Hand-over after the visit to the hobby distributor

They want a foldable GPS camera quadcopter for first-time pilots who carry it in a bag and fly it on weekends. They plan on 100,000 a year.

What they need:

- Folded, with everything fitted, it goes into their pouch of 160 × 105 × 75 mm. It unfolds by hand, with nothing to assemble. Each arm must stay put by itself, open and folded.
- Take-off mass stays under 250 g with the battery, because many of their markets ask for registration above that.
- It hovers for 20 minutes on a charge.
- It sends live pictures, and the pilot can tilt the view from level to straight down.
- It holds its place by GPS, and also close to the ground where GPS is too coarse.
- It senses obstacles on four sides. Some sets ship without this sensor, so the owner must be able to fit and remove it by hand.
- The battery is changed by hand and can't go in the wrong way up. It charges outside the aircraft from a USB-C lead at 5 V, in under three hours.
- Their handset works at 2.4 GHz. The phone takes the video over 5 GHz WiFi.
- Owners change broken blades themselves.
- At dusk the pilot must be able to tell nose from tail.

It flies in dry weather only, at 0 to 40 °C.

Handling loads it has to survive:

- 8 N upward on any one foot, from a landing at 1 m/s
- 10 N at the motor when someone pushes an open arm hard against its stop
- a 15 N knock from ahead on the obstacle sensor; the sensor may come off, but nothing may break
- a 30 N thumb on the power button

How it is made, and by whom, is open.

**Design reasoning**

**Twenty minutes from a pouch-sized aircraft**

Flight time and the pouch pull against each other. I plan on 190 g, so each rotor carries 0.19 × 9.81 / 4 = 0.47 N in hover. With rotors of 132 mm the ideal power is about 7 W for all four. With real blades, small motors and the electronics I allow 24 W. Rotors of 100 mm would fold more easily, but hover power goes up as diameter comes down: about 31 W, or 16 minutes from the same cell. So I keep 132 mm. Motors 154 mm apart in front, 158 mm behind and 153 mm along leave at least 21 mm between the rotor circles.

One lithium cell of 3.7 V and 2,200 mAh holds 8.1 Wh. Two cells in series would halve the current, but they charge to 8.4 V, so a 5 V lead would need a step-up charger and balancing. One cell it is, with short, heavy current paths.

**Folding on two levels**

The arms measure 64 mm and 72 mm from pivot to rotor. If all four folded on one level, end to end, each side would need 64 + 72 + two motor cups of 21.4 mm halved + two root eyes of 5.7 mm = 169 mm, which is longer than the pouch. So the front arms fold back at the top of the hull and the rear arms fold forward at the bottom. The hull's waist draws in to 35 mm to make room. Folded, the aircraft measures 141 × 91.5 × 68 mm.

One-piece propellers lose for the same reason. On a folded front arm the motor lies 102 mm behind the nose, and a fixed blade would reach 66 mm further, to 168 mm. Turning it aslant breaks the width instead. Each blade therefore hinges 5 mm from the rotor's axis, lies back along the arm when stowed and swings out when the rotor spins.

**Arms that click and stay**

Each arm turns on a moulded post of 3.7 mm. An acetal ring turns with the arm, and a steel spring presses it onto a face cam round the post's foot. The spring has a rate of 4.4 N/mm and is squeezed from 7.5 to 4.3 mm, which gives 14 N. The cam rises 1 mm in 30 degrees, so folding takes 14 × 1.9 mm/rad = 27 mN m before friction. The motor's reaction is about 10 mN m at full speed. At both stops the ring still stands on a ramp and presses the arm home.

The spring also lifts the arm against the shell above it, which takes out the vertical play. A shelf over each rear eye bears about 6 mm from the pivot, so the arm stays seated up to 14 × 6 / 66 = 1.3 N of thrust.

Pushed with 10 N at the motor, a rear arm bears on its stop 8.5 mm from the pivot with 10 × 72 / 8.5 = 85 N. That stop is a solid buttress on the belly cover, tied by a rib to the battery's rail.

**Rotors and current**

Full speed is 9,000 rpm against 6,400 in hover, so thrust rises to 0.466 × (9,000 / 6,400)² = 0.92 N per rotor, twice the weight in all. I estimate 5 mN m per rotor in hover, and so 10 mN m at full speed. A bought 1503 outrunner of 3,600 rpm/V gives 9.55 / 3,600 × 4 A = 10.6 mN m. With 0.3 ohm in motor and bridge it turns at (3.7 − 1.2) × 3,600 = 9,000 rpm, as long as the cell holds 3.7 V under load. The motor has its own two ball bearings, and no gearbox is needed.

The main board holds the total at 17 A. The fuse is 20 A, and the cell, rated 10C, can give 22 A.

The blades are moulded in polypropylene, which bends before it breaks. A blade of 0.7 g pulls about 20 N at full speed. Its eye has 2 × 1.4 × 2.2 = 6.2 mm² beside the bore, which makes 3.2 MPa. A headed M2 shoulder screw tightens on the motor and leaves the blade free.

**What sees, and where it sits**

- The camera head sits in the nose. Its servo lies inside the housing, and the servo's horn is held by the hull, so the head turns itself. Even with all its 6 g at the lens, 16 mm out, it needs 0.9 mN m; the servo is rated at 8.
- An optical flow camera looks down through the belly and holds position near the ground.
- The GPS antenna lies directly under the plastic top shell. The compass sits on a tongue at the tail end of the main board, away from the motor leads.
- Obstacles are sensed in a small turret on the roof. Four infrared diodes flash in turn, and one receiver under a clear-to-infrared dome hears the echo from all sides. Four receivers would also work, but would crowd a board of 18 × 25 mm. The turret plugs in with four pins and two hooks, which let go at an estimated 3 N.
- Blue lamps in the front arms and red ones in the rear arms show which way it points.

**The battery drawer**

The pack slides in at the tail on two rails and meets a blade connector. Two keels under it fit a notch in the belly cover, so it enters one way up only. The cell has 1.5 mm to swell. The case's rear corners are cut back, so the rear blades clear the pack by 3.1 mm.

**Moulding at 100,000 a year**

At this volume the structural pieces are injection moulded, mostly in ABS, with walls of 1.0 to 1.7 mm and 0.6 degrees of draft. Every opening is placed so that the two mould halves can form it without slides: the lens, diode and shaft holes lie on seams, and slits lean 3 degrees. The detent rings are acetal, and the lamp lenses and infrared windows are polycarbonate. Motors, servo, cameras, GPS, video module, springs and connectors are bought.

**Leads, assembly and service**

Five leads run inside each arm, round a tube that keeps them off the spring, and up into the body beside the pivot. They bend gently as the arm folds. Each arm is built as a closed unit with its ring and spring inside. Camera head, belly cover and rear arms go on the hull first, then front arms and boards. The leads are plugged in from above while the top shell stands beside the hull on its GPS lead. Thirty-six tapping screws hold the mouldings and boards together, and all but the six on the main board and video module go in from below.

**Check against the brief**

- Folded size: met, 141 × 91.5 × 68 mm with the turret on.
- Mass: met on the estimate of 190 g, and of 208 g with the larger cell (15 g more) and taller walls (about 3 g); to be weighed.
- Arms stay open and folded: met by calculation, 27 mN m against 10. Unfolding by hand, with nothing to assemble: met, as the cam's crest takes only 16 × 1.9 / 64 = 0.5 N at the motor before friction.
- 20 minutes: missed. 8.1 Wh / 24 W is 20 minutes only to an empty cell; I expect 17 to 19. The mass limit would allow a larger cell, but the tunnel wouldn't hold it. Before release, pack and tunnel must therefore grow about 5 mm in height, to 73 mm folded, for a cell of 3,000 mAh: at about 208 g in all, 17 × 3,000 / 2,200 × (190 / 208)^1.5 = 20 minutes. That leaves no margin, so the hover time must then be measured. Still to be worked out are the hull's skirts, the front feet, the camera's bay and the leads, which all grow or move with the tunnel.
- Camera tilt: met, 0 to 90 degrees.
- Position hold, four-sided sensing and both radio links: the hardware is there; to be tested.
- Sensor fitted by hand, battery changed by hand (4 to 5 N frees its latch) and one way up, blades changed with a small hex key: met.
- Telling nose from tail: blue and red lamps are there; their brightness is to be tested.
- Charging: 2.2 Ah at 1 A takes 2.2 hours plus the slow finish; to be tested. The larger cell needs a charger of 1.5 A, for 3.0 / 1.5 = 2 hours plus the finish; that time and the charger's warmth in the closed pack are to be tested too.
- Foot, arm, turret and button loads: to be tested. The button's load passes through the switch to the main board, over a deck with three stiffening ribs.
- 0 to 40 °C: to be tested. A cold cell gives less charge and voltage, so at 0 °C the 20 minutes are in doubt even with 3,000 mAh. Hover time and full thrust must be measured there; if they fall short, the pack must hold more or be warmed before take-off. Dry use allows open vents through belly and deck.

Weak spots: the belly pads stand only 2.6 mm above the ground, the skids under the rear arms only 0.5 mm, and the rear blades turn low, so it wants a flat place to start. Blades must be laid back first, then the rear arms folded, then the front ones. The power button only switches off the electronics and leaves the motors' bridges on the cell; pulling the battery is the one true disconnection. Its grip lies between the rear blades, where a speed controller left awake could start a rotor beside the hand. As drawn, the controllers only sleep: they keep their 2.8 V supply whenever the pack is in, and resistors hold the bridges' gates off. Before release the button must also switch off that supply, which isn't in the model yet. The larger cell isn't in the model yet: it still has the 2,200 mAh cell in the lower pack and tunnel, and the 1 A charger.

design.py (build123d, millimetres) builds the pieces and their assembly, and ends with product, the parts list, where each made piece names the folder of its shop programs. Its other words: bodies: what moves as one, the first standing still; joins: how the copies of a body hold; joints: a tree, each at 0 in the pose drawn; stops: copies that meet at the end of a range; followers: pushed along until they touch; springs: their two ends; cables: drawn only; order: each copy with the way it comes from, and how far; show: about six seconds of the product at work; limbs: a latch, tab or flap that bends as part of its piece; yearly: how many are made in a year; spec: the ratings, loads, sizes and flows of such a product; drives: what moves each axis; balances: it walks, flies, swims or balances. Part 1 of 3:

FILE: design.py
"""Folding GPS camera quadcopter with brushless motors and a plug-in obstacle turret. The nose points to -y; L is the side at -x."""
import math
from dataclasses import dataclass
from functools import cache

from build123d import *


# ---------------------------------------------------------------- general
WALL, RIB = 1.1, 1.0
DRAFT = 0.6                      # degrees, on all walls, ribs and bosses
SHUT_OFF = 3.0                   # degrees, on the sides of notches that the mould's halves shut along
CORNER_R, ROOT_R = 0.5, 0.3      # inside corners between walls, and at the roots of bosses and keels
ROOT_SINK = 0.02                 # a root radius runs out so far inside its wall
ARC = "arc"                      # marks a point of an outline that an arc passes through
SHELL_SCREW, SHELL_PILOT, SHELL_CLEAR, SHELL_HEAD = 1.7, 1.35, 1.9, 3.7
SMALL_SCREW, SMALL_PILOT, SMALL_CLEAR, SMALL_HEAD = 1.4, 1.1, 1.6, 3.0
SHELL_BOSS, SMALL_BOSS = 3.8, 3.2
LEAD_IN, SPIGOT_H, SPIGOT_PLAY = 0.3, 0.6, 0.1  # of the bosses, posts and dowels that locate one moulding on the next
DOWEL_D, DOWEL_H = 1.4, 1.2

# ---------------------------------------------------------------- heights of the body
ARM_H, ARM_SEAM, END_PLAY = 7.0, 2.5, 0.2  # the detent spring lifts each arm against the shell over it
PLATE = 1.2                      # deck, floors and screw seats
SEAM_Z, RIM_Z = 12.0, 37.5       # belly cover to hull, hull to top shell
FLOOR_Z = SEAM_Z - ARM_H - END_PLAY
BELLY_Z = FLOOR_Z - PLATE
DECK_Z = RIM_Z - ARM_H - END_PLAY
CEILING_Z = DECK_Z - PLATE
FLARE_Z, CREASE_Z, FACET_Z = 36.3, 39.3, 49.0

# ---------------------------------------------------------------- plan outlines, the +x half from nose to tail
RIM = [(0, -77.6, ARC), (15, -77), (22.7, -70.3), (27.3, -59), (28.3, -53), (28.2, -36), (26.2, -19.8), (23.6, -15.5),
       (22.9, 5, ARC), (24.2, 23.2), (24.8, 26.5), (23.3, 44), (19.3, 47.3), (14.3, 57.7), (0, 58.1, ARC)]
CREASE = [(0, -77.2, ARC), (14.8, -76.6), (22.4, -70), (26.9, -59), (27.8, -53), (27.7, -36), (25.6, -20), (22.7, -15.6),
          (21.8, 5, ARC), (23.2, 22.6), (24.2, 26.4), (22.5, 43.4), (18.8, 46.6), (13.9, 57), (0, 57.4, ARC)]
FACETS = [(0, -74, ARC), (13.4, -73.6), (20, -67.6), (22.6, -58), (22.8, -52), (22.2, -36), (21.6, -21.6), (12.8, -11),
          (12.4, 2, ARC), (12.2, 13.6), (22.2, 27), (20.4, 41.4), (17.2, 44), (12.6, 54), (0, 54.4, ARC)]
HULL_X = 17.6                    # the flanks stand in, so that the arms fold under the top shell
HULL = [(0, -77.2, ARC), (14.7, -76.6), (22.3, -70), (26.8, -59.2), (27.6, -52.5), (HULL_X, -42), (HULL_X, -22), (HULL_X, -15.5),
        (HULL_X - 0.1, 3, ARC), (HULL_X, 20), (24.2, 30.5), (23.2, 39.3), (18.8, 45), (14.9, 54), (0, 54.1, ARC)]
BELLY = [(14.5, -76.4), (22.1, -69.9), (26.6, -59.2), (27.4, -52.6), (17.4, -42.1), (17.4, 22), (17.4, 28), (17.4, 47.6), (14.8, 53.8)]
KEEL = [(14, -66), (18, -63), (21, -58), (21.5, -53), (14.9, -44), (14.9, 22), (17.2, 28), (17.2, 47.4), (13.4, 52.6)]
CHINE_Z, BILGE = 8.0, [0.4, 0.4, 0.4, 0.4, 0.5, 0.8, 1.25, 1.25, 0.9]  # the floor lies so far inside the keel
LEDGE_PAD, LEDGE_PAD_X = 1.0, 9.0
BUTTRESS, BUTTRESS_RIB_Y = [(16.6, 43.2), (21.4, 43.2), (19.8, 47.6), (16, 49.2)], 48.4  # under each shelf, the open rear arm's stop; a rib ties it to the battery's rail
SHELF = [(22, 33), (23.4, 33), (25.5, 37.5, 3), (25.5, 44.5, 3), (21.5, 48.5, 2), (16, 48.5)]  # over each rear eye: it takes the rotor's thrust 6 from the pivot
SHELF_Z, SHELF_Y = SEAM_Z + 2.4, (32.5, 49.5)
SKIRT_X, WELL_WALL_Y = HULL_X - PLATE - 2 * (DECK_Z - SEAM_Z) * math.tan(math.radians(DRAFT)), 21.0  # inner faces at the ceiling
POCKET_X = 50.0                  # the arms' pockets are open so far outward
DECK_RIBS, DECK_RIB = (-38.2, -33, -27.8), (1.8, 1.5)  # across the deck, under the button and between the front pivots
BELLY_TABS, TAB_X, TAB_H = (-32, 12), (14.5, 16.05), 1.8  # they enter the hull's skirts
PLUG_WINDOW = [(14.9, 26.6, 0.8), (19.1, 26.6, 0.8), (19.1, 34.6), (16.6, 38), (15.9, 38), (14.9, 34)]  # under each rear well, for the arm's plugs
WIRE_SWEEP = (2.9, 4.8, 108, 86)  # radii, middle and half angle of the slot beside it, in which the leads swing
# Air comes in at the camera's bay and the belly, rises through the deck, and leaves under the top shell's overhang, beside the front arms and at the rear outlets
BAY_VENTS, SIDE_VENTS, SIDE_VENT_X, OUTLET = (-66, 4, 5, (14, 2)), (-5.5, 11), 14.8, (35, 47, 2.5)
BELLY_VENT, VENT_PITCH, BELLY_VENTS = (9, 1.5), 3.2, [(-47, 7), (-14, 5), (-2, 5), (18, 5), (30, 5)]  # rows: y and number of slots

# ---------------------------------------------------------------- top shell
CROWN_Z, CROWN_Y, CROWN_R, SPINE_R = 48.1, -8.0, 85.0, 650.0
ROOF_WALL, GROOVE_DEPTH, GROOVE_BEVEL = 1.7, 0.7, 35
ROOF_R = 0.6                     # inside, between roof and walls
HOOD = [(-58, 47.1, 10.8, 0.5), (-80, 40.7, 12.4, 1.9)]   # y, height, half width and step of the nose's raised band
TAIL = [(44, 46.6), (60, 42.2)]
NOSE_SEAM_Y, SEAM_W, SEAM_DEPTH = -61.0, 0.5, 0.25  # the fine lines across nose and turret
GROOVE_OUT = [(6.9, -38.8, 1.6), (11.3, -55.6, 0.8), (22.8, -49, 1.6), (22.5, -23.6, 2), (13.3, -11.6, 3), (12.8, 16.6, 9), (11.2, 45.2, 4.2)]
GROOVE_IN = [(7.9, -37.1, 2.2), (11.9, -53.1, 0.6), (20.5, -47.7, 1), (20, -24.4, 2), (11.1, -12.4, 3), (10.6, 16.4, 9), (9, 41.8, 3)]
VENT = [(14.4, 24.4), (20.9, 27.9), (20.1, 39.8), (13.5, 36.2)]
VENT_Z, VENT_BEVEL, TRIM_GAP, TRIM_T, SLATS, SLAT_GAP, SLAT_H = 43.0, 18, 1.1, 1.0, 5, 0.5, 0.4
TRIM_GATE, GATE_ROOM = (17.2, 32), 2.4  # on a trim's back, and the hole under it that takes the gate's vestige
BUTTON_Y, BUTTON_D, BUTTON_FLANGE, BUTTON_Z, BUTTON_TOP_Z, BUTTON_TRAVEL = -31.0, 8.4, 10.6, 44.9, 47.8, 0.25
BUTTON_FLANGE_T, BUTTON_SEAT_Z = 1.0, BUTTON_Z + 0.4  # the slack under the seat keeps the switch released
NOSE_SCREW, TAIL_SCREW = (18.3, -67), (7, 48.6)
NOSE_SEAT_Z, NOSE_WEB = 33.5, (20.3, -68.4)  # the web ties the screw's seat to the wall

# ---------------------------------------------------------------- arms; x runs outward to the motor's axis, +y is the rear side of a right arm
EYE_R, POST_D, BORE_D, TUBE = 5.7, 3.7, 3.9, (5.4, 7.3)  # the tube in the eye keeps the leads off the spring
TUBE_Z = ARM_SEAM + 0.3          # its end stays 0.4 clear of the detent ring on the cam's crest
POD_R, POD_CUP, POD_BORE, POD_DROP = 10.7, 5.3, 9.55, 1.2  # the bell runs 0.6 clear of the cup
NEST_R, NEST_H = 7.75, 1.2       # three pads centre the motor by the tips of its base
LEAD_HOLE, POD_VENTS, POD_VENT_D = (-6.2, 0, (4, 7.4)), [(4.8, 4.6), (-4.8, 4.6)], 2.4  # the motor's plug passes the first
NUB_X, SLEEVE_END, BEAM_START, BEAM_Z = 11.3, -31.5, -40.0, (0.4, 6.0)
COVER_SCREWS = [(-35.5, 0), (NUB_X, 0)]  # and one beside the eye
COVER_SEAT_Z = 1.5
ROOT_WALL = 0.55                 # more wall where the sleeve's flank bends most, and where it meets the beam
LIGHT_HOLES, LIGHT_PITCH, LAMP_X = 4, 3.2, -21.0
WIRE_SLOT, WIRE_SLIT = (3.75, 4.6, 25, 33), (1.0, -27)  # radii, and degrees after and before the leads; width and place of the slit through which they are laid in
LEAD_R, LEAD_EXITS = 4.15, (-19, -8.8, 1.4, 10.4, 17.8)  # the row in which the five leads leave it, degrees
RING_D, RING_T, RING_PLAY, RING_RECESS = 7.0, 1.2, 0.2, 0.3
RING_FLATS = 6.2                 # across two flats between the lugs: the gate's vestige has 0.5 of room on one
LUG, LUG_T, LUG_DROP = (8.9, 1.8), 0.85, 0.3  # over both lugs; off its post the ring drops so far, onto ledges in the cover
CAM_H, CAM_CATCH, TOOTH_H = 0.8, 0.5, 0.6
RAMP, TOOTH_TIP = 30.0, 6.0      # degrees of turn for 1 mm of lift (35 degrees of slope), and half the tooth's tip
RING_Z = CAM_H - CAM_CATCH + TOOTH_H - END_PLAY
SPRING_WIRE, SPRING_D, SPRING_COILS, SPRING_FREE = 0.6, 4.6, 5, 7.5  # 4.4 N/mm; it sits with 14 N and gives 16 N on the cam
SPRING_Z = (RING_Z + RING_T - RING_RECESS, ARM_H - WALL)
LENS, LENS_FLANGE, LENS_Z, LAMP_BOARD = (13, 4.6), (15, 6), 2.5, (15, 5, 0.8)
LAMP_PADS = [(-4.6, 0), (-3, 0)]


@dataclass(frozen=True)
class Arm:
    motor: tuple       # the motor's axis with the arm open, on the right side
    heading: float     # degrees from +x
    z: float           # underside
    pivot: tuple       # in the arm's own coordinates
    fold: float        # degrees, for the right side
    seat: float        # height of the motor's seat
    flanks: tuple      # corners of the sleeve, from the eye out along the front side and back
    lean: float        # the sleeve's front side leans in by this at the root
    beam: tuple        # half widths, inner and outer end
    holes_y: float
    slot: float        # where the wires leave the eye, degrees
    foot: tuple        # y, and length by width at the root and at the tip
    screw: tuple       # the cover's screw beside the eye, which holds the spring shut


FRONT = Arm((77, -73), -31, DECK_Z + END_PLAY, (-64.3, 0), 109.2, 7.5,
            ((-55, -9.2, 5), (SLEEVE_END, -6.2, 5), (SLEEVE_END, 6.2, 5), (-57, 7.4, 6)), 1.7, (5.6, 4.4), 2.7, 156, (-5.3, (9, 5), (4.4, 3)), (-55, 0))
REAR = Arm((79, 80), 31.3, FLOOR_Z + END_PLAY, (-71.7, -5.5), -119.7, 10,
           ((-63, -8.3, 3), (SLEEVE_END, -6.6, 5), (SLEEVE_END, 6.6, 5), (-62.5, 8.1, 3)), 0, (6.3, 5), 3.4, 226, (0, (7.4, 7), (5.2, 5)), (-63, -1.5))
SKID_X, SKID_Y, SKID, SKID_Z = -45.5, -7.3, (17, 2.4), -4.5
REAR_KEEL, REAR_KEEL_Z = [(-60.5, -8.15, 2), (SLEEVE_END, -6.6, 5), (SLEEVE_END, 6.6, 5), (-60.5, 8, 2)], -2.8  # the rear covers are deeper under the sleeve
LEG_CORE = 20.0

# ---------------------------------------------------------------- motor 1503 and rotor
BELL_D, BELL_Z, MOTOR_H, CAP_T, SHAFT_D = 18.0, 3.0, 10.0, 2.6, 1.5
MOTOR_PCD, MOTOR_SCREW, BASE_T, TEETH, POLES, STATOR_D, STACK = 12.0, 1.6, 2.0, 9, 12, 15.0, (3.2, 6.2)
BEARING, BEARING_Z = (1.5, 4.0, 2.0), (1.0, 5.2)  # 681X
BLADE_R, BLADE_EYE, BLADE_BORE, BLADE_EYE_H, BLADE_LIFT = 5.0, 5.8, 3.0, 2.2, 0.05
SCREW_HEAD, SCREW_SOCKET = (4.5, 0.9), (1.3, 1.2)
SHOULDER, BLADE_THREAD, THREAD_PITCH, THREAD_RELIEF = (2.8, 2.4), (2.0, 2.6), 0.4, (2.1, 0.5)  # M2
# x from the pivot, y and z of the leading edge, y and z of the trailing edge, thickness, camber
BLADE = [(1, 2.3, 1.2, -2.3, 1.2, 1.7, 0), (6, 4.6, 2.2, -4.1, 0.8, 1.5, 0.1), (11, 5.9, 3.1, -5.9, 0.5, 1.4, 0.3),
         (16, 6.3, 3.5, -7.3, -0.6, 1.3, 0.4), (21, 6.3, 3.6, -8.2, -1.5, 1.3, 0.5), (26, 6.1, 3.5, -8.7, -1.6, 1.2, 0.6),
         (31, 5.9, 3.4, -8.9, -1.3, 1.2, 0.6), (36, 5.5, 3.2, -8.7, -0.8, 1.2, 0.6), (41, 5, 3.1, -8.2, -0.2, 1.1, 0.5),
         (46, 4.4, 2.9, -7.4, 0.3, 1.1, 0.5), (51, 3.6, 2.8, -6.3, 0.8, 1.1, 0.4), (56, 2.8, 2.6, -4.9, 1.2, 1.1, 0.3),
         (61, 1.9, 2.5, -3.2, 1.6, 1.1, 0.1)]
BLADE_EDGE, TIP_CLIP = 0.6, 2.2

# ---------------------------------------------------------------- turret
TURRET_Y, TURRET_Z = -6.0, 60.0  # the middle of its dome, and its seam
TURRET = [(-15.4, 10.9, 4.4, 4.4), (-7.6, 11.5, 5.5, 5), (13.8, 11.2, 5.5, 5), (15, 10.4, 4.8, 4.4)]  # y, half width, above and below the seam
TURRET_R, WING, WING_H = 3.4, [(9, -6.8), (14.8, -6.6, 1.5), (16.6, -0.6, 6), (14.8, 5.6, 1.5), (9, 5.8)], 3.0
WINDOW, WINDOW_FLANGE, WINDOW_FLANGE_T, BEZEL, BEZEL_H = (17.6, 4.6), (19, 5.8), 1.0, (19.6, 6.4), 0.4
DOME_D, DOME_Z, DOME_R, DIMPLE_R = 5.0, (4.9, 7.8), 1.2, 1.2
DOME_GATE_ROOM = (1.8, 1.2)      # a pocket in the rim of the dome's seat, which takes the gate's vestige
LIGHT_PIPE, RECEIVER, BAFFLE_GAP, BAFFLE_Z = 3.0, (6.8, 3, 3.2), 0.3, 3.8
TURRET_DOWELS = [(12.8, 3.5), (-12.8, -4.5)]
NECK, NECK_Z, HEADER_Y, HEADER_PITCH = (13, 15), 44.4, 3.4, 2.0
HOOK_X, HOOK_Y, HOOK, HOOK_BARB = 4.3, -2.5, (1.0, 4.0), 0.65  # inner face, middle, section and barb of the two hooks under the neck
KEEPER_X, KEEPER_Z = 4.05, 37.0  # half width and lower edge of the rib that they catch
HOOK_POINT, HOOK_SLOT, FUNNEL = 0.5, (1.8, 4.6), (0.6, 0.8)  # the pointed hooks find their slots from 1.4 aside
HEADER_PIN, HEADER_XS = 0.5, [HEADER_PITCH * (k - 1.5) for k in range(4)]
TURRET_BOARD, TURRET_BOARD_Z, TURRET_SCREWS = (18, 25, 0.8), -2.8, [(6, -9.8), (-6, 9.8)]
EMITTERS = [(0, -7.6, 180), (0, 9.9, 0), (11.2, -0.6, -90), (-11.2, -0.6, 90)]  # flange, and heading from +y
EMITTER_LEG, LEG_PITCH = 3.6, 2.5

# ---------------------------------------------------------------- camera head, about its tilt axis
TILT_Y, TILT_Z, HEAD_X, HEAD_R, HEAD_FRONT = -62.0, 21.5, 11.2, 6.5, -16.5
BAY_X, BAY_Y, TRUNNION_D, TRUNNION_BORE, TRUNNION_X = 11.5, -54.5, 5.0, 3.0, 14.3
SERVO, SERVO_SHAFT, HORN = (-6, 9.6, -10.2, 3.3, 6.2), 3.0, (3.0, 6.6, 1.2)
CAMERA, CAMERA_Y, CAMERA_LENS, HEAD_SCREWS = (8.5, 3.6), -11.6, 6.5, [(8, -13.3), (-8, -13.3)]
HEAD_DOWEL, HEAD_SEAT_Z = (-8.7, 3.9), -SPIGOT_H - 1.0
CRUSH_D, CRUSH = 0.9, 0.02       # ribs that grip the servo's horn and hub, and their bite at the mouth

# ---------------------------------------------------------------- battery
TUNNEL_X, RAIL_X, RAIL_Z = 13.5, 10.3, 11.3
GUIDE_Y, GUIDE_PLAY, GUIDE_LAND, GUIDE_RAMP = (-15, 1), 0.2, 0.4, (0.6, 0.9)  # ribs that steer the pack's nose onto the blades; their root radius leaves the lid 0.1
PACK_X, PACK_Y, PACK_Z, PACK_WALL, CAP_Y = 13.2, (-22, 62), (RAIL_Z + 0.1, 27.9), 1.0, 54.2
FLANGE, GRIP_RIB, GRIP_Y = (1.2, 1.2), (0.8, 1.0), (57.6, 60.4)  # the stop, and the ribs on the lid, opposite the latch's pad: how far they stand out, and their width
GRIP_SPAN, CAP_CORNER = 16.0, (1.4, 4.0)  # the cap's corners are cut back, across and along, clear of the rear rotors
CELL, CELL_Y, CELL_Z = (23.5, 58, 14), -3.2, PACK_Z[0] + PACK_WALL  # it lies flat on the floor, with 1.5 to swell under the lid
PARTITION_Y, LEAD_SLOTS, LEAD_SLOT_Z = (-4.8, -3.8), [(-6.6, -3), (4.4, 6.8)], 14.5
LATCH_W, LATCH_T, LATCH_Y, LATCH_SLIT = 13.5, 1.6, (36.5, 59.8), 1.0  # 4 to 5 N on its pad free it
LATCH_Z = CELL_Z - 2 - LATCH_T   # underside of the latch, and of the two keels that key the pack
LATCH_BARB, CATCH_Y, PAD_RIBS = 1.0, 51.7, [(55.6, 0.6), (57.4, 0.6), (59.2, 1.4)]
LATCH_STOP_Y, LATCH_LIFT = 55.6, 1.7
CHARGER, CHARGER_Y, CHARGER_Z = (23.6, 15.8, 0.8), -12.9, 23.5
CHARGE_LAMP, PEEP_D = (0.7, -6), 1.2  # on the charge board, and the hole over it, far from the cell's terminals
PACK_SCREWS, PACK_WELL = [(-9.8, -6.9), (9.8, -6.9), (-10.3, 57.7), (10.3, 57.7)], 5.0  # the first two also hold the charge board
USB_X, USB_C = -5.9, (9.4, 3.6)  # opening for a USB Type-C receptacle of 8.94 x 3.26
SOCKET_X, SOCKET, CONTACT_PITCH, CONTACT = 6.0, (8, 6.5, 3.4), 4.0, (0.8, 4.0, 2.4)

# ---------------------------------------------------------------- boards and modules
BOARD = [(14, -39, 1.5), (14, -30, 3), (16.8, -20, 3), (16.8, 41, 1.5), (3.2, 41, 1), (3.2, 53.6, 1)]  # its tongue carries the compass, far from the motor currents
BOARD_T, BOARD_Z, COMPASS_Y = 1.0, DECK_Z + 3, 50.6
BOARD_TOP = BOARD_Z + BOARD_T
BOARD_SCREWS = [(x, y) for y in (-36, 38) for x in (-11, 11)]
MOTOR_PLUGS, MOTOR_PITCH, MOTOR_PLUG = {FRONT: (14.5, -16), REAR: (14.5, 24)}, 2.0, ((4.4, 8), (3.6, 6.8))  # of the right arms; sizes of socket and plug
LAMP_PLUGS, LAMP_PITCH, LAMP_PLUG = {FRONT: (13.3, -24.2), REAR: (14.5, 32)}, 1.25, ((3.2, 4.3), (2.4, 3.5))
SOCKET_H, PLUG_H = 4.2, 5.0
PLUG_TOP = BOARD_TOP + PLUG_H
SWITCH, SWITCH_H, PLUNGER_D = (6, 6, 3.5), 12.0, 3.5
HEADER_SOCKET = (8.4, 2.4, 6.4)
PLUG_Y = PACK_Y[0] - 0.3
PLUGS = {"GPS": (0, 16, 4), "Video": (-6.6, -29.5, 4), "Servo": (6.6, -31, 3)}  # x, y and ways of the 1 mm sockets
GPS, GPS_Y, GPS_Z, GPS_SCREW_X = (24, 18, 0.8), 31.0, 39.4, 10.0
VIDEO, VIDEO_Y, VIDEO_SCREW_X, SHIELD = (24, 17, 0.8), -56.0, 9.8, (14, 12, 2.2)
VIDEO_TOP, SHIELD_Y = BOARD_Z + VIDEO[2], -2.2
CAMERA_PLUG, FLOW_PLUG = (-9.8, -50.8), (3.5, -49.4)  # on the video module
SINK, SINK_BASE, FINS, FIN_T = (14, 14, 5), 1.2, 7, 0.8
FLOW_Y, FLOW, FLOW_LENS = -34.0, (8, 2.8), 6.0
CAMERA_WAY, FLOW_WAY = (-18.6, -59, (5, 7)), (0, -43, (20, 7))  # in the deck, wide enough for the plugs


# ================================================================ drawing aids
def both(half):
    """An outline from its +x half."""
    return [*half, *[(-p[0], *p[1:]) for p in reversed(half) if p[0]]]


def pair(x, y):
    return [(-x, y), (x, y)]


def flipped(points):
    return [(-p[0], *p[1:]) for p in reversed(points)]


def box(x0, x1, y0, y1, r=0):
    return [(x, y, r) if r else (x, y) for x, y in ((x0, y0), (x1, y0), (x1, y1), (x0, y1))]


def centred(x, y, size, r=0):
    return box(x - size[0] / 2, x + size[0] / 2, y - size[1] / 2, y + size[1] / 2, r)


def oval(x, y, size):
    """A slot that lies along x."""
    a, r = (size[0] - size[1]) / 2, size[1] / 2
    return [(x - a, y - r), (x + a, y - r), (x + a + r, y, ARC), (x + a, y + r), (x - a, y + r), (x - a - r, y, ARC)]


def sided(points, side):
    """A right-hand outline, for the right (1) or the left (-1)."""
    return points if side > 0 else flipped(points)


def polar(r, angle, about=(0, 0)):
    return about[0] + r * math.cos(math.radians(angle)), about[1] + r * math.sin(math.radians(angle))


def slope(height, angle=DRAFT):
    return abs(height) * math.tan(math.radians(angle))


def headings(points):
    """The directions in which an outline reaches and leaves each of its points."""
    def leaving(k, way):
        p, m, q = (Vector(points[(k + way * i) % len(points)][:2]) for i in range(3))
        bent = ARC in points[(k + way) % len(points)]
        return ((m - p) * (q - p).length ** 2 - (q - p) * (m - p).length ** 2 if bent else m - p).normalized() * way

    def crown(k):
        a, p, b = (Vector(points[(k + i) % len(points)][:2]) for i in (-1, 0, 1))
        return ((b - p) * (a - p).length ** 2 - (a - p) * (b - p).length ** 2).normalized()

    return [(crown(k),) * 2 if ARC in p else (leaving(k, -1), leaving(k, 1)) for k, p in enumerate(points)]


def inset(points, by, radii=True):
    """A counter-clockwise outline moved inward, by one distance or by one for each point."""
    out = []
    for k, (p, (u, v)) in enumerate(zip(points, headings(points))):
        d = by[k] if isinstance(by, list) else by
        q = Vector(p[:2]) + Vector(-u.Y - v.Y, u.X + v.X) * (d / (1 + u.dot(v)))
        rounded = len(p) > 2 and ARC not in p and radii
        out.append((q.X, q.Y, *([max(p[2] - math.copysign(1, u.cross(v).Z) * d, 0.3)] if rounded else p[2:])))
    return out


def outline(points, plane):
    """A closed wire through corners (x, y), rounded corners (x, y, radius) and points on arcs (x, y, ARC)."""
    at, corners = lambda v: plane.from_local_coords(v), []
    for p, (u, v) in zip(points, headings(points)):
        c = Vector(p[:2])
        if len(p) == 2 or ARC in p:
            corners.append([c])
        else:
            half = math.acos(u.dot(v)) / 2
            run = p[2] * math.tan(half)
            corners.append([c - u * run, c + (v - u).normalized() * (p[2] / math.cos(half) - p[2]), c + v * run])
    edges = []
    for k, here in enumerate(corners):
        if ARC in points[k]:
            continue
        if len(here) == 3:
            edges.append(Edge.make_three_point_arc(*map(at, here)))
        following, after = (k + 1) % len(points), (k + 2) % len(points)
        if ARC in points[following]:
            edges.append(Edge.make_three_point_arc(at(here[-1]), at(corners[following][0]), at(corners[after][0])))
        else:
            edges.append(Edge.make_line(at(here[-1]), at(corners[following][0])))
    return Wire(edges)


def stack(*levels, plane=Plane.XY):
    """A ruled loft through (outline, height) levels."""
    return Solid.make_loft([outline(points, plane.offset(z)) for points, z in levels], ruled=True)


def prism(points, z0, z1, plane=Plane.XY):
    return Solid.extrude(Face(outline(points, plane.offset(z0))), plane.z_dir * (z1 - z0))


def drafted(points, root, tip, angle=DRAFT):
    """A rib or pocket with this outline at its tip, which widens toward its root."""
    return stack((inset(points, -slope(tip - root, angle)), root), (points, tip))


def edges_at(shape, z):
    """The edges that lie level at this height."""
    return ShapeList(edge for edge in shape.edges() if all(abs((edge @ t).Z - z) < 0.001 for t in (0, 0.5, 1)))


def corners_of(room, mouth):
    """The edges of a room that leave sharp inside corners in a piece; it is open at the height `mouth`."""
    normals, rim = {}, edges_at(room, mouth)
    for face in room.faces():
        for edge in face.edges():
            normals.setdefault(edge, []).append(face.normal_at(edge @ 0.5))
    return [edge for edge, n in normals.items() if edge not in rim and n[0].get_angle(n[-1]) > 35 and not room.is_inside(edge @ 0.5 + (n[0] - n[-1]) * 0.02)]


def coved(pocket, z):
    """A pocket whose floor, at this height, runs into its walls with a radius."""
    return pocket.fillet(CORNER_R, edges_at(pocket, z))


def roots(shape, places, d, tip):
    """The edges in which hanging bosses, d across, meet a roof."""
    def round_about(edge, place):
        return all(p.Z > tip + 1 and abs(math.dist((p.X, p.Y), place) - d / 2) < 0.2 for p in (edge @ 0, edge @ 0.5, edge @ 1))

    return [edge for edge in shape.edges() if any(round_about(edge, place) for place in places)]


def pegs(places, d, root, tip):
    """Bosses or cored holes, d across at the tip and wider toward the root."""
    way = math.copysign(1, tip - root)
    return [Solid.make_cone(d / 2 + slope(tip - root), d / 2, abs(tip - root), Plane((x, y, root), x_dir=(math.copysign(1, x), 0, 0), z_dir=(0, 0, way))) for x, y in places]


def rooted(places, d, floor, tip):
    """Bosses that stand on a floor, with a radius at the root."""
    foot, r = floor - ROOT_SINK, d / 2 + slope(tip - floor)
    section = [(0, foot - 0.5), (r + 2 * ROOT_R, foot - 0.5), (r + 2 * ROOT_R, foot), (r, foot, ROOT_R), (d / 2, tip), (0, tip)]
    return [Pos(x, y) * Rot(0, 0, 180 * (x < 0)) * Solid.revolve(Face(outline(section, Plane.XZ)), 360, Axis.Z) for x, y in places]


def pins(places, d, z0, z1):
    return [Solid.make_cylinder(d / 2, z1 - z0, Plane((x, y, z0))) for x, y in places]


def spigots(places, d, root, tip):
    """Pegs with a lead-in at the tip."""
    return [peg.chamfer(LEAD_IN, None, peg.faces().sort_by(Axis.Z)[-(tip > root)].edges()) for peg in pegs(places, d, root, tip)]


def mouths(places, d, z, way, size=LEAD_IN):
    """Lead-ins of holes that open at z, upward (1) or downward (-1)."""
    return [Solid.make_cone(d / 2 - 0.1, d / 2 + size + 0.1, size + 0.2, Plane((x, y, z - way * (size + 0.1)), z_dir=(0, 0, way))) for x, y in places]


def rod(start, way, d, length):
    return Solid.make_cylinder(d / 2, length, Plane(start, z_dir=way))


def block(x0, x1, y0, y1, z0, z1):
    return Solid.make_box(x1 - x0, y1 - y0, z1 - z0, Plane((x0, y0, z0)))


def other_hand(piece, about=Plane.XZ):
    with BuildPart() as mirrored:
        add(piece)
        mirror(about=about, mode=Mode.REPLACE)
    return mirrored.part


def on_arm(arm, side, x=0, y=0, z=0):
    """The place of a point of an open arm; side is 1 for right, -1 for left."""
    return Pos(side * arm.motor[0], arm.motor[1], arm.z) * Rot(0, 0, 90 - side * (90 - arm.heading)) * Pos(x, side * y, z)


def plan(arm, point):
    return tuple(on_arm(arm, 1, *point[:2]).position)[:2]


FRONT_PIVOT, REAR_PIVOT = plan(FRONT, FRONT.pivot), plan(REAR, REAR.pivot)


# ================================================================ top shell
def roof_z(x, y):
    return CROWN_Z - (y - CROWN_Y) ** 2 / (2 * SPINE_R) - x * x / (2 * CROWN_R)


@cache
def dome(drop):
    """All that lies under the roof, which is crowned both ways."""
    def section(y):
        top = [(x, y, roof_z(x, y) - drop) for x in (32, 0, -32)]
        return Wire([Edge.make_spline(top, parameters=[0, 0.5, 1]), *Wire.make_polygon([top[2], (-32, y, 20), (32, y, 20), top[0]], close=False).edges()])

    return Solid.make_loft([section(CROWN_Y + y) for y in (-80, 0, 80)])


def cowl(wall, drop):
    """The top shell's outer body, or the room inside it."""
    hood = [([(-32, z - step - 7), (-half - 1.5 * step, z - step - 1.3), (-half, z - 0.9), (0, z, ARC), (half, z - 0.9),
              (half + 1.5 * step, z - step - 1.3), (32, z - step - 7), (32, 60), (-32, 60)], -y) for y, z, half, step in HOOD]
    tail = [([(-32, z - 6), (0, z, ARC), (32, z - 6), (32, 60), (-32, 60)], -y) for y, z in TAIL]
    levels = [(inset(both(RIM), wall), RIM_Z - wall / 4), (inset(both(CREASE), wall), CREASE_Z - wall / 2), (inset(both(FACETS), wall), FACET_Z - wall)]
    with BuildPart() as body:
        add(stack(*levels))
        add(dome(drop), mode=Mode.INTERSECT)
        add([Pos(0, 0, -drop) * stack(*slant, plane=Plane.XZ) for slant in (hood, tail)], mode=Mode.SUBTRACT)
    return body.part


def groove():
    """The bevelled groove round the raised panel."""
    def flank(half, way):
        points, lean = both(half), way * math.tan(math.radians(GROOVE_BEVEL))
        return stack(*[(inset(points, [lean * (roof_z(*p[:2]) - z) for p in points], radii=False), z) for z in (43.2, 48.4)])

    with BuildPart() as cutter:
        add(flank(GROOVE_OUT, 1))
        add([flank(GROOVE_IN, -1), dome(GROOVE_DEPTH)], mode=Mode.SUBTRACT)
    return cutter.part


def trim_seat(side):
    """A shoulder's recess, whose bevelled walls centre the trim."""
    foot, height = TRIM_GAP - 0.35, 4
    return stack(*[(sided(inset(VENT, foot - z * math.tan(math.radians(VENT_BEVEL))), side), VENT_Z + z) for z in (0, height)])


def hook_slots():
    """In the floor of the turret's well, each with its funnel."""
    wide = [size + 2.25 * more for size, more in zip(HOOK_SLOT, FUNNEL)]
    levels = ((HOOK_SLOT, NECK_Z - PLATE - 0.5), (HOOK_SLOT, NECK_Z - FUNNEL[1]), (wide, NECK_Z + FUNNEL[1] / 8))
    return [stack(*[(centred(x, TURRET_Y + HOOK_Y, size), z) for size, z in levels]) for x, _ in pair(KEEPER_X + HOOK_SLOT[0] / 2 + 0.05, 0)]


def post_sockets(pivot, z):
    """For the tips of a pair of pivot posts."""
    return pins(pair(*pivot), POST_D + SPIGOT_PLAY, z - 0.5, z + SPIGOT_H)


def neck(grow=0.0):
    return inset(centred(0, 0, NECK, 2), -grow)


@cache
def make_top_shell():
    well_z, vents, outside = NECK_Z - PLATE, [VENT, flipped(VENT)], cowl(0, 0)
    with BuildPart() as seam:
        add(block(-24, 24, NOSE_SEAM_Y - SEAM_W / 2, NOSE_SEAM_Y + SEAM_W / 2, CREASE_Z, FACET_Z))
        add(Pos(0, 0, -SEAM_DEPTH) * outside, mode=Mode.SUBTRACT)
    with BuildPart() as room:
        add(cowl(PLATE, ROOF_WALL))
        roof = [edge for face in room.faces() if face.normal_at().Z > 0.95 for edge in face.edges()]
        fillet([edge for edge in roof if roof.count(edge) == 1 and edge.center().Y > HOOD[0][0] + 1], ROOF_R)
        for place, d, tip in ((FRONT_PIVOT, POST_D + 2, RIM_Z - 1), (TAIL_SCREW, SHELL_BOSS + 0.2, RIM_Z + 0.5), ((GPS_SCREW_X, GPS_Y), SMALL_BOSS, GPS_Z + GPS[2])):
            boss, = pegs([place], d, 50, tip)
            add([boss, boss.mirror(Plane.YZ)], mode=Mode.SUBTRACT)
            fillet(roots(room.part, pair(*place), d, tip), ROOT_R)
        add([Pos(0, TURRET_Y) * drafted(neck(WALL), 50, well_z), *pegs([(0, BUTTON_Y)], BUTTON_FLANGE + 1, 50, BUTTON_SEAT_Z),
             *[drafted(inset(v, -0.9), 50, VENT_Z - 1) for v in vents], *pegs(pair(*NOSE_SCREW), SHELL_BOSS + 0.3, 50, RIM_Z + 0.5)], mode=Mode.SUBTRACT)
    with BuildPart() as shell:
        add(outside)
        add(groove(), mode=Mode.SUBTRACT)
        add(seam.part, mode=Mode.SUBTRACT)
        add(room.part, mode=Mode.SUBTRACT)
        # bosses that reach down into the hull's sockets
        add([*spigots(pair(*TAIL_SCREW), SHELL_BOSS, RIM_Z + 1, RIM_Z - SPIGOT_H), *spigots(pair(*NOSE_SCREW), SHELL_BOSS, RIM_Z + 1, NOSE_SEAT_Z)])
        add(drafted(centred(0, TURRET_Y + HOOK_Y, (2 * KEEPER_X, PLATE)), NECK_Z - 0.5, KEEPER_Z))  # the turret's hooks catch under it
        add(hook_slots(), mode=Mode.SUBTRACT)
        # seats of the shoulder trims, the turret's well, and the holes for its header and the button
        add([trim_seat(-1), trim_seat(1), Pos(0, TURRET_Y) * drafted(neck(0.1), 50, NECK_Z),
             prism(centred(0, TURRET_Y + HEADER_Y, (9.4, 3.4), 0.5), 42, 46), *pins([(0, BUTTON_Y)], BUTTON_D + 0.4, 44, 50)], mode=Mode.SUBTRACT)
        add([*pegs(pair(*FRONT_PIVOT), SHELL_PILOT, RIM_Z - 1, 42.6), *pegs(pair(*TAIL_SCREW), SHELL_PILOT, RIM_Z - 1, 42.8),
             *pegs(pair(*NOSE_SCREW), SHELL_PILOT, NOSE_SEAT_Z - 1, 39.4), *pegs(pair(GPS_SCREW_X, GPS_Y), SMALL_PILOT, GPS_Z, 44.5)], mode=Mode.SUBTRACT)
        add([*post_sockets(FRONT_PIVOT, RIM_Z), *pegs(pair(*TRIM_GATE), GATE_ROOM, VENT_Z - 1.5, VENT_Z + 0.5)], mode=Mode.SUBTRACT)
        add([*mouths(pair(*FRONT_PIVOT), POST_D + SPIGOT_PLAY, RIM_Z, -1), *mouths([(0, BUTTON_Y)], BUTTON_D + 0.4, BUTTON_SEAT_Z, -1, 0.5)], mode=Mode.SUBTRACT)
    return shell.part


@cache
def make_trim_r():
    a, b, c, d = (Vector(p) for p in inset(VENT, TRIM_GAP))
    gap = SLAT_GAP / (d - a).length
    steps = [(k * (1 + gap) / SLATS, (k + 1) * (1 + gap) / SLATS - gap) for k in range(SLATS)]
    with BuildPart() as trim:
        add(prism(inset(VENT, TRIM_GAP - 0.2), 0, TRIM_T))
        with BuildSketch(Plane.XY.offset(TRIM_T)):
            for s, t in steps:
                Polygon(a + (d - a) * s, b + (c - b) * s, b + (c - b) * t, a + (d - a) * t, align=None)
        extrude(amount=SLAT_H)
    return trim.part


def make_trim_l():
    return other_hand(make_trim_r(), Plane.YZ)


def make_button():
    """A cap that is pressed onto the switch's plunger."""
    top, seat, bore = BUTTON_TOP_Z - BUTTON_Z, BOARD_TOP + SWITCH_H - BUTTON_Z, PLUNGER_D - 0.08
    with BuildPart() as button:
        Cylinder(BUTTON_FLANGE / 2, BUTTON_FLANGE_T, align=(Align.CENTER, Align.CENTER, Align.MAX))
        add(pegs([(0, 0)], BUTTON_D - 0.1, 0, top))
        fillet(button.edges().sort_by(Axis.Z)[-1], 0.4)
        add([*pins([(0, 0)], bore, -BUTTON_FLANGE_T, seat), *mouths([(0, 0)], bore, -BUTTON_FLANGE_T, -1)], mode=Mode.SUBTRACT)
        with BuildSketch(Plane.XY.offset(top)):  # raised ring and bar that the finger finds
            Circle(2.8)
            Circle(2.1, mode=Mode.SUBTRACT)
            with Locations((0, -2.5)):
                Rectangle(2.2, 3, mode=Mode.SUBTRACT)
            with Locations((0, -1.5)):
                SlotOverall(3.6, 0.7, rotation=90)
        extrude(amount=0.25)
    return button.part


# ================================================================ hull and belly cover
def tangent(arm, point, way):
    """Where a line from the point touches the arm's root eye."""
    dx, dy = point[0] - arm.pivot[0], point[1] - arm.pivot[1]
    return polar(EYE_R, math.degrees(math.atan2(dy, dx) + way * math.acos(EYE_R / math.hypot(dx, dy))), arm.pivot)


def stop_line(arm, flank, way, start, end):
    """Two points of the shoulder that the open arm's root meets, as shares of the root's flank."""
    a, b = Vector(plan(arm, tangent(arm, flank, way))), Vector(plan(arm, flank))
    gap = Vector(a.Y - b.Y, b.X - a.X).normalized() * (0.04 * way)
    return [tuple(a + (b - a) * share + gap)[:2] for share in (start, end)]


def front_pocket(side, grow=0.0, z=DECK_Z):
    """The room in which a front arm swings."""
    inner, outer = stop_line(FRONT, FRONT.flanks[0], -1, -0.2, 2.2)
    points = sided(inset([inner, outer, (POCKET_X, outer[1]), (POCKET_X, -1), (23.6, -1), (15.8, -31.5)], -grow), side)
    return drafted(points, z, RIM_Z + 8) if grow else coved(drafted(points, RIM_Z + 8, z), z)


def rear_pocket(side, grow=0.0, z=FLOOR_Z):
    """The room in which a rear arm swings."""
    inner, outer = stop_line(REAR, REAR.flanks[-1], 1, 0.15, 1.3)
    x, y = REAR_PIVOT[0] - EYE_R - 0.15, REAR_PIVOT[1]
    points = sided(inset([(x, y - 2.4), (x + 3.2, y - 10.2), (POCKET_X, y - 10.2), (POCKET_X, outer[1]), outer, inner, (x, y + 1.2)], -grow), side)
    pocket = stack((points, z), (inset(points, slope(30) if grow else -slope(30)), z + 30))
    return pocket if grow else coved(pocket, z)


def shelf_pocket(side, grow=0.0, z=SHELF_Z):
    """The upright recess in the hull's flank over a rear shelf. Its ends lean, for the mould's halves to shut along them."""
    a, b, c, d = (Vector(p) for p in inset(both(HULL), slope(DECK_Z - SEAM_Z))[10:14])

    def level(height, lean_at):
        lean = slope(lean_at - SHELF_Z, SHUT_OFF)
        first, last = (tuple(p + (q - p) * ((y - p.Y) / (q.Y - p.Y)))[:2] for p, q, y in ((a, b, SHELF_Y[0] - lean), (c, d, SHELF_Y[1] + lean)))
        points = [first, (POCKET_X, first[1]), (POCKET_X, last[1]), last, (c.X, c.Y), (b.X, b.Y)]
        return sided(inset(points, -grow - slope(top - height if grow else height - z)), side), height

    top = RIM_Z + 8
    return stack(level(z, RIM_Z), level(top, RIM_Z)) if grow else coved(stack(level(z, z), level(top, top)), z)


def tunnel_outline():
    """The room between the skirts at the ceiling: beside the camera's bay, along the battery and out at the tail."""
    skirt = slope(DECK_Z - SEAM_Z)
    nose, *shoulder = inset(both(HULL), 2 * skirt + PLATE)[1:6]
    wall = WALL + skirt + slope(CEILING_Z - SEAM_Z + 2)
    half = [(BAY_X + wall, BAY_Y + wall), (BAY_X + wall, nose[1]), nose, *shoulder, (SKIRT_X, WELL_WALL_Y), (TUNNEL_X, WELL_WALL_Y), (TUNNEL_X, 70)]
    return both([(x, y, CORNER_R + 0.2) for x, y in half])


def guide_rib(side, y):
    """It narrows the tunnel to the pack's width, with a ramp toward the tail."""
    x = PACK_X + GUIDE_PLAY + slope(CEILING_Z - SEAM_Z - 2)
    points = [(x, y), (20, y), (20, y + GUIDE_LAND + GUIDE_RAMP[1]), (x + GUIDE_RAMP[0], y + GUIDE_LAND + GUIDE_RAMP[1]), (x, y + GUIDE_LAND)]
    return drafted(sided(points, side), CEILING_Z + 1, SEAM_Z + 2)


def crush_ribs():
    """They grip the servo's horn and hub, so that the camera has no play."""
    def beside(x, width):
        return [(x, TILT_Y + way * ((width + CRUSH_D) / 2 - CRUSH)) for way in (-1, 1)]

    return [*spigots(beside(TRUNNION_X + 0.15 - HORN[2] / 2, HORN[0]), CRUSH_D, CEILING_Z + 0.5, TILT_Z + 3.6),
            *spigots(beside(BAY_X + 0.75, TRUNNION_D + 0.1), CRUSH_D, CEILING_Z, TILT_Z - 1.2)]


def bay(grow, root, tip, r=0):
    """The camera's bay in the nose."""
    return drafted(box(-BAY_X - grow, BAY_X + grow, -90, BAY_Y + grow, r), root, tip)


def battery_sill():
    """The notch in the belly cover's tail over which the battery slides. Its deeper middle passes the keels, so that the pack enters one way up only."""
    half, z = LATCH_W / 2 + 0.4, LATCH_Z - 0.1
    return prism(both([(half, z), (half, RAIL_Z), (TUNNEL_X, RAIL_Z), (TUNNEL_X, SEAM_Z + 1)]), -56, 0.7 - CATCH_Y, Plane.XZ)


def trunnion_slots():
    """Slots in the bay's walls, open downward."""
    r = TRUNNION_D / 2 + 0.1
    return prism([(TILT_Y - r - slope(12), TILT_Z - 12), (TILT_Y + r + slope(12), TILT_Z - 12), (TILT_Y + r, TILT_Z), (TILT_Y, TILT_Z + r, ARC), (TILT_Y - r, TILT_Z)],
                 -BAY_X - 2, BAY_X + 2, Plane.YZ)

@cache
def make_hull():
    """An H in section: the deck, skirts round the battery tunnel below it, and flared walls above it. Its inside is."""
    mid, rim, skirt = both(HULL), both(RIM), slope(DECK_Z - SEAM_Z)
    bosses = [*BOARD_SCREWS, *pair(VIDEO_SCREW_X, VIDEO_Y)]
    slots_y = (TILT_Y - HORN[0] / 2 - 0.05, TILT_Y + HORN[0] / 2 + 0.05)
    with BuildPart() as upper_room:
        add(stack((inset(mid, 1.6), DECK_Z), (inset(rim, 1.5), FLARE_Z), (inset(rim, 1.4), RIM_Z + 1)))
        add([front_pocket(side, PLATE, DECK_Z - 1) for side in (-1, 1)], mode=Mode.SUBTRACT)
        fillet(edges_at(upper_room.part, DECK_Z), CORNER_R)
        add([*[shelf_pocket(side, PLATE + 0.1, DECK_Z - 1) for side in (-1, 1)], *pegs(pair(*NOSE_WEB), SHELL_BOSS + 1.4, DECK_Z - 1, NOSE_SEAT_Z + 0.6),
             *rooted(pair(*NOSE_SCREW), SHELL_BOSS + 2, DECK_Z, NOSE_SEAT_Z + 0.6)], mode=Mode.SUBTRACT)
    with BuildPart() as wells:  # beside the tunnel, over the rear pivots
        add(stack((inset(mid, 1.9), SEAM_Z + PLATE), (inset(mid, 1.7), DECK_Z + CORNER_R)))
        add([drafted(box(-30, 30, 22.5, 45.5), DECK_Z + 1, SEAM_Z)], mode=Mode.INTERSECT)
        add(drafted(box(-TUNNEL_X - PLATE, TUNNEL_X + PLATE, 10, 60), SEAM_Z, DECK_Z + 1), mode=Mode.SUBTRACT)
        fillet([edge for well in wells.solids() for edge in corners_of(well, DECK_Z + CORNER_R)], CORNER_R)
        add(pegs(pair(*REAR_PIVOT), POST_D + 1.5, SEAM_Z, SEAM_Z + 6), mode=Mode.SUBTRACT)
    with BuildPart() as lower_room:
        add(drafted(tunnel_outline(), SEAM_Z - 1, CEILING_Z))
        add([*[guide_rib(side, y) for side in (-1, 1) for y in GUIDE_Y],
             *[drafted(centred(0, y, (2 * HULL_X, DECK_RIB[0])), CEILING_Z + 1, CEILING_Z - DECK_RIB[1]) for y in DECK_RIBS],
             drafted(box(BAY_X + 0.5, TRUNNION_X + 1.5, slots_y[0] - 1.25, slots_y[1] + 1.25), CEILING_Z + 1, TILT_Z + 3.4)], mode=Mode.SUBTRACT)
        fillet(corners_of(lower_room.solid(), SEAM_Z - 1), CORNER_R)
        add(drafted(box(TRUNNION_X - 1.5, TRUNNION_X + 0.25, *slots_y), TILT_Z, CEILING_Z))  # for the servo's horn
    with BuildPart() as hull:
        add(stack((inset(mid, skirt), SEAM_Z), (mid, DECK_Z), (inset(rim, 0.05), FLARE_Z), (rim, RIM_Z)))
        fillet(edges_at(hull.part, DECK_Z).filter_by_position(Axis.Y, HULL[7][1], HULL[9][1]), 2 * CORNER_R)  # where the waist flares, under the top shell
        for side in (-1, 1):  # ledges under the front eyes
            x, y = FRONT_PIVOT
            ledge = [(16, -49), (x + 4, -49), polar(EYE_R + 0.2, 0, (x, y)), (*polar(EYE_R + 0.2, 40, (x, y)), ARC), polar(EYE_R + 0.2, 60, (x, y)), (16, y + 10)]
            shoulder, neck_in, flank = inset(mid, 2 * ROOT_SINK)[4:7]
            under = [shoulder, (POCKET_X, shoulder[1]), (POCKET_X, flank[1]), flank, (*neck_in, 2 * CORNER_R)]
            add(prism(sided(ledge, side), CEILING_Z - CORNER_R, DECK_Z) - coved(prism(sided(under, side), SEAM_Z, CEILING_Z), CEILING_Z))
        add([drafted(sided(SHELF, side), SHELF_Z + CORNER_R, SEAM_Z) for side in (-1, 1)])
        add([front_pocket(-1), front_pocket(1), shelf_pocket(-1), shelf_pocket(1)], mode=Mode.SUBTRACT)
        add(upper_room.part, mode=Mode.SUBTRACT)
        add(wells.part, mode=Mode.SUBTRACT)
        add(lower_room.part, mode=Mode.SUBTRACT)
        add(coved(bay(0, SEAM_Z - 1, CEILING_Z, CORNER_R + 0.2), CEILING_Z), mode=Mode.SUBTRACT)
        add(trunnion_slots(), mode=Mode.SUBTRACT)
        add(crush_ribs())
        # pivot posts, board bosses, and seats for the top shell's bosses
        add([pivot_post(FRONT, side) for side in (-1, 1)])
        add([*rooted(bosses, SMALL_BOSS, DECK_Z, BOARD_Z), *rooted(pair(*TAIL_SCREW), SHELL_BOSS + 2, DECK_Z, RIM_Z)])
        add([*pegs(bosses, SMALL_PILOT, BOARD_Z + 1, CEILING_Z - 0.2),
             *pegs(pair(*NOSE_SCREW), SHELL_CLEAR, RIM_Z, CEILING_Z - 0.2), *pins(pair(*TAIL_SCREW), SHELL_CLEAR, DECK_Z, RIM_Z),
             *pegs(pair(*FRONT_PIVOT), SHELL_CLEAR, CEILING_Z - 0.2, RIM_Z + 1), *pegs(pair(*REAR_PIVOT), SHELL_PILOT, SEAM_Z - 0.2, SEAM_Z + 6.2)], mode=Mode.SUBTRACT)
        add([*pins(pair(*NOSE_SCREW), SHELL_BOSS + 0.15, NOSE_SEAT_Z, RIM_Z), *pins(pair(*TAIL_SCREW), SHELL_BOSS + 0.15, RIM_Z - 0.6, RIM_Z + 1),
             *pegs(pair(*TAIL_SCREW), SHELL_HEAD, CEILING_Z - 1, RIM_Z - 0.6 - PLATE)], mode=Mode.SUBTRACT)
        add(post_sockets(REAR_PIVOT, SEAM_Z), mode=Mode.SUBTRACT)
        add(mouths(pair(*REAR_PIVOT), POST_D + SPIGOT_PLAY, SEAM_Z, -1), mode=Mode.SUBTRACT)
        # ways through the deck: battery plug, the plugs of servo and cameras, cooling air
        with BuildSketch(Plane.XY.offset(CEILING_Z - 0.01)):
            with Locations((SOCKET_X, PLUG_Y + 0.25)):
                RectangleRounded(SOCKET[0] + 1, 2 * CONTACT[1] + 0.9, 0.4)
            for x, y, size in (CAMERA_WAY, FLOW_WAY):
                with Locations((x, y)):
                    RectangleRounded(*size, 1)
            with Locations((0, BAY_VENTS[0])), GridLocations(BAY_VENTS[1], 0, BAY_VENTS[2], 1):
                SlotOverall(*BAY_VENTS[3], rotation=90)
        extrude(amount=PLATE + 0.5, mode=Mode.SUBTRACT)
        with BuildSketch(Plane.XY.offset(CEILING_Z - CORNER_R)):
            with Locations(*[at for y in SIDE_VENTS for at in pair(SIDE_VENT_X, y)]):
                SlotOverall(11, 1.8, rotation=90)
        extrude(amount=PLATE + 2 * CORNER_R, mode=Mode.SUBTRACT)
        add(drafted(box(-30, 30, *OUTLET[:2]), RIM_Z + 1, RIM_Z - OUTLET[2]) - block(-12, 12, 0, 60, 0, 50), mode=Mode.SUBTRACT)
        # windows for the rear arms' plugs, and slots in which their leads sweep
        inner, outer, middle, half = WIRE_SWEEP
        for side in (-1, 1):
            add([prism(sided(PLUG_WINDOW, side), SEAM_Z - 1, SEAM_Z + PLATE + CORNER_R + 0.1),
                 sector((side * REAR_PIVOT[0], REAR_PIVOT[1]), inner, outer, 90 + side * middle, half, SEAM_Z - 1, SEAM_Z + PLATE + CORNER_R + 0.1)], mode=Mode.SUBTRACT)
    return hull.part


def fan(about, inner, outer, middle, half):
    return [polar(outer, middle - half, about), (*polar(outer, middle, about), ARC), polar(outer, middle + half, about),
            polar(inner, middle + half, about), (*polar(inner, middle, about), ARC), polar(inner, middle - half, about)]


def sector(about, inner, outer, middle, half, z0, z1):
    return prism(fan(about, inner, outer, middle, half), z0, z1)


def ramps(middle, *levels):
    """Two opposite teeth of a face cam, through (half angle, height) levels."""
    (_, root), (_, tip) = levels
    with BuildPart() as teeth:
        add([stack(*[(fan((0, 0), 1.4, RING_D, middle + end, half), z) for half, z in levels]) for end in (0, 180)])
        add(pegs([(0, 0)], RING_D - 0.04, 2 * root - tip, 2 * tip - root), mode=Mode.INTERSECT)
    return teeth.part


def pivot_post(arm, side):
    """The post in an arm's eye, with the face cam round its foot. At both stops the ring's teeth stand on a ramp, and press the arm home. It is."""
    crest = abs(arm.fold) / 2 - TOOTH_TIP - CAM_CATCH * RAMP
    with BuildPart() as post:
        add(spigots([(0, 0)], POST_D, -0.5, ARM_H + END_PLAY + SPIGOT_H))
        add(ramps(side * arm.fold / 2, *[(crest + (CAM_H - z) * RAMP, z) for z in (-0.1, CAM_H)]))
    return on_arm(arm, side, *arm.pivot, -END_PLAY) * post.part


@cache
def make_belly_cover():
    """A shallow tub under the hull, with the battery's rails and the rear pivots. It is."""
    top, keel, tab = both(BELLY), both(KEEL), TRUNNION_D / 2 - 0.05
    body = stack((keel, BELLY_Z), (inset(top, 0.1), CHINE_Z), (top, SEAM_Z))
    with BuildPart() as room:
        add(stack((inset(keel, BILGE + BILGE[::-1]), FLOOR_Z), (inset(top, WALL + 0.15), CHINE_Z + 0.6), (inset(top, WALL), SEAM_Z + 1)))
        add([bay(PLATE + 0.3, BELLY_Z, SEAM_Z + 2), *[rear_pocket(side, WALL + 0.05, BELLY_Z) for side in (-1, 1)],
             *[drafted(centred(x, 17, (WALL, 76)), BELLY_Z, RAIL_Z) for x in (-RAIL_X, RAIL_X)],
             *[drafted(sided(box(RAIL_X, 20, BUTTRESS_RIB_Y - RIB / 2, BUTTRESS_RIB_Y + RIB / 2), side), BELLY_Z, RAIL_Z) for side in (-1, 1)]], mode=Mode.SUBTRACT)
        fillet(edges_at(room.part, FLOOR_Z), CORNER_R)
        add([*pegs(pair(*NOSE_SCREW), SHELL_HEAD + 2.5, BELLY_Z, SEAM_Z + 2), *pegs(pair(*NOSE_WEB), SHELL_BOSS + 0.6, BELLY_Z, SEAM_Z + 2)], mode=Mode.SUBTRACT)
        add([drafted(box(-4.5, 4.5, CATCH_Y, 56), BELLY_Z, LATCH_Z + 1),  # the latch's catch
             *[drafted(sided(box(TAB_X[0], 20, y - PLATE / 2, y + PLATE / 2), side), BELLY_Z, SEAM_Z + TAB_H) for side in (-1, 1) for y in BELLY_TABS]], mode=Mode.SUBTRACT)
    with BuildPart() as belly:
        add(body)
        for side in (-1, 1):  # ledges under the rear eyes, on pads that take the landing loads into the floor
            x, y = REAR_PIVOT
            ledge = [(17, y - 7.5), polar(EYE_R + 0.2, -70, (x, y)), (x + EYE_R + 0.2, y, ARC), polar(EYE_R + 0.2, 80, (x, y)), (17, y + 6.4)]
            add(prism(ledge if side > 0 else flipped(ledge), BELLY_Z, FLOOR_Z))
            pad = [(LEDGE_PAD_X, y - 9, 1.5), (15.5, y - 9), *inset(ledge, 0.1), (15.5, y + 9), (LEDGE_PAD_X, y + 9, 1.5)]
            add(drafted(pad if side > 0 else flipped(pad), BELLY_Z + 0.3, BELLY_Z - LEDGE_PAD))
            add(drafted(sided(BUTTRESS, side), SEAM_Z, BELLY_Z, SHUT_OFF))
        add(pegs(pair(*REAR_PIVOT), SHELL_HEAD, BELLY_Z - LEDGE_PAD - 0.2, BELLY_Z), mode=Mode.SUBTRACT)
        add([rear_pocket(-1), rear_pocket(1), bay(0, BELLY_Z - 1, SEAM_Z + 1, CORNER_R + 0.2)], mode=Mode.SUBTRACT)
        add(room.part, mode=Mode.SUBTRACT)
        add(battery_sill(), mode=Mode.SUBTRACT)
        add([stack(*[(sided(box(TAB_X[0] + 0.02, TAB_X[1] - lead, y - PLATE / 2, y + PLATE / 2), side), z) for lead, z in ((0, SEAM_Z - 0.2), (0.02, SEAM_Z + TAB_H - 0.7), (0.5, SEAM_Z + TAB_H))])
             for side in (-1, 1) for y in BELLY_TABS])
        # screw wells, pivot posts, and tabs that close the trunnion slots
        add([*pegs(pair(*NOSE_SCREW), SHELL_HEAD + 1.9, SEAM_Z, CEILING_Z), *[pivot_post(REAR, side) for side in (-1, 1)],
             *[drafted(centred(side * (BAY_X + 0.75), TILT_Y, (PLATE, 2 * tab)), SEAM_Z - 1, TILT_Z - 2.2) for side in (-1, 1)]])
        add([rod((-TRUNNION_X, TILT_Y, TILT_Z), (1, 0, 0), TRUNNION_D + 0.2, 2 * TRUNNION_X), *pegs(pair(*NOSE_SCREW), SHELL_HEAD - 0.1, SEAM_Z - 3, CEILING_Z - PLATE),
             *pegs(pair(*REAR_PIVOT), SHELL_CLEAR, BELLY_Z - 0.2, SEAM_Z + 1)], mode=Mode.SUBTRACT)
        add([*pins(pair(*NOSE_SCREW), SHELL_CLEAR, CEILING_Z - 2, CEILING_Z + 1), *pegs(pair(*NOSE_SCREW), SHELL_HEAD + 0.4, BELLY_Z - 1, SEAM_Z - 2)], mode=Mode.SUBTRACT)
        with BuildSketch(Plane.XY.offset(FLOOR_Z)):  # nest of the downward camera
            with Locations((0, FLOW_Y)):
                Rectangle(FLOW[0] + 2.8, FLOW[0] + 2.8)
                Rectangle(FLOW[0] + 0.2, FLOW[0] + 0.2, mode=Mode.SUBTRACT)
        extrude(amount=2)
        with BuildSketch(Plane.XY.offset(BELLY_Z - 1)):  # lens hole, vents, and holes for the driver
            with Locations((0, FLOW_Y)):
                Circle(FLOW_LENS / 2 + 0.2)
            for y, count in BELLY_VENTS:
                with Locations((0, y)), GridLocations(VENT_PITCH, 0, count, 1):
                    SlotOverall(*BELLY_VENT, rotation=90)
            with Locations(*pair(*TAIL_SCREW)):
                Circle(SHELL_HEAD / 2)
        extrude(amount=PLATE + 2, mode=Mode.SUBTRACT)
    return belly.part


# ================================================================ arms
def sleeve(arm, lean=0.0):
    """Outline of an arm's root eye and raised sleeve."""
    first, *rest = arm.flanks
    first = (first[0], first[1] + lean, first[2])
    return [tangent(arm, rest[-1], 1), (*polar(EYE_R, 195, arm.pivot), ARC), tangent(arm, first, -1), first, *rest]


def beam(arm):
    return [(BEAM_START, -arm.beam[0]), (-6, -arm.beam[1]), (-6, arm.beam[1]), (BEAM_START, arm.beam[0])]


def rounded_top(solid, radius):
    return solid.fillet(radius, solid.faces().sort_by(Axis.Z)[-1].edges())


def lobes(turn=0):
    return [polar(MOTOR_PCD / 2, a + turn) for a in (0, 120, 240)]


def cover_screws(arm):
    return [arm.screw, *COVER_SCREWS]


def wire_slit(arm):
    """The slit in the eye's wall through which the leads are laid in. Its sides lean, for the mould's halves to shut along them."""
    slit = drafted(box(WIRE_SLOT[0] + 0.3, EYE_R + 1, -WIRE_SLIT[0] / 2, WIRE_SLIT[0] / 2), ARM_SEAM - 1, ARM_H + 0.2, SHUT_OFF)
    return Pos(*arm.pivot) * Rot(0, 0, arm.slot + WIRE_SLIT[1]) * slit


def wire_slot(arm):
    """The slot in the eye's roof by which the leads leave."""
    inner, outer, after, before = WIRE_SLOT
    return sector(arm.pivot, inner, outer, arm.slot + (after - before) / 2, (after + before) / 2, SPRING_Z[1] - 0.5, ARM_H + 1)
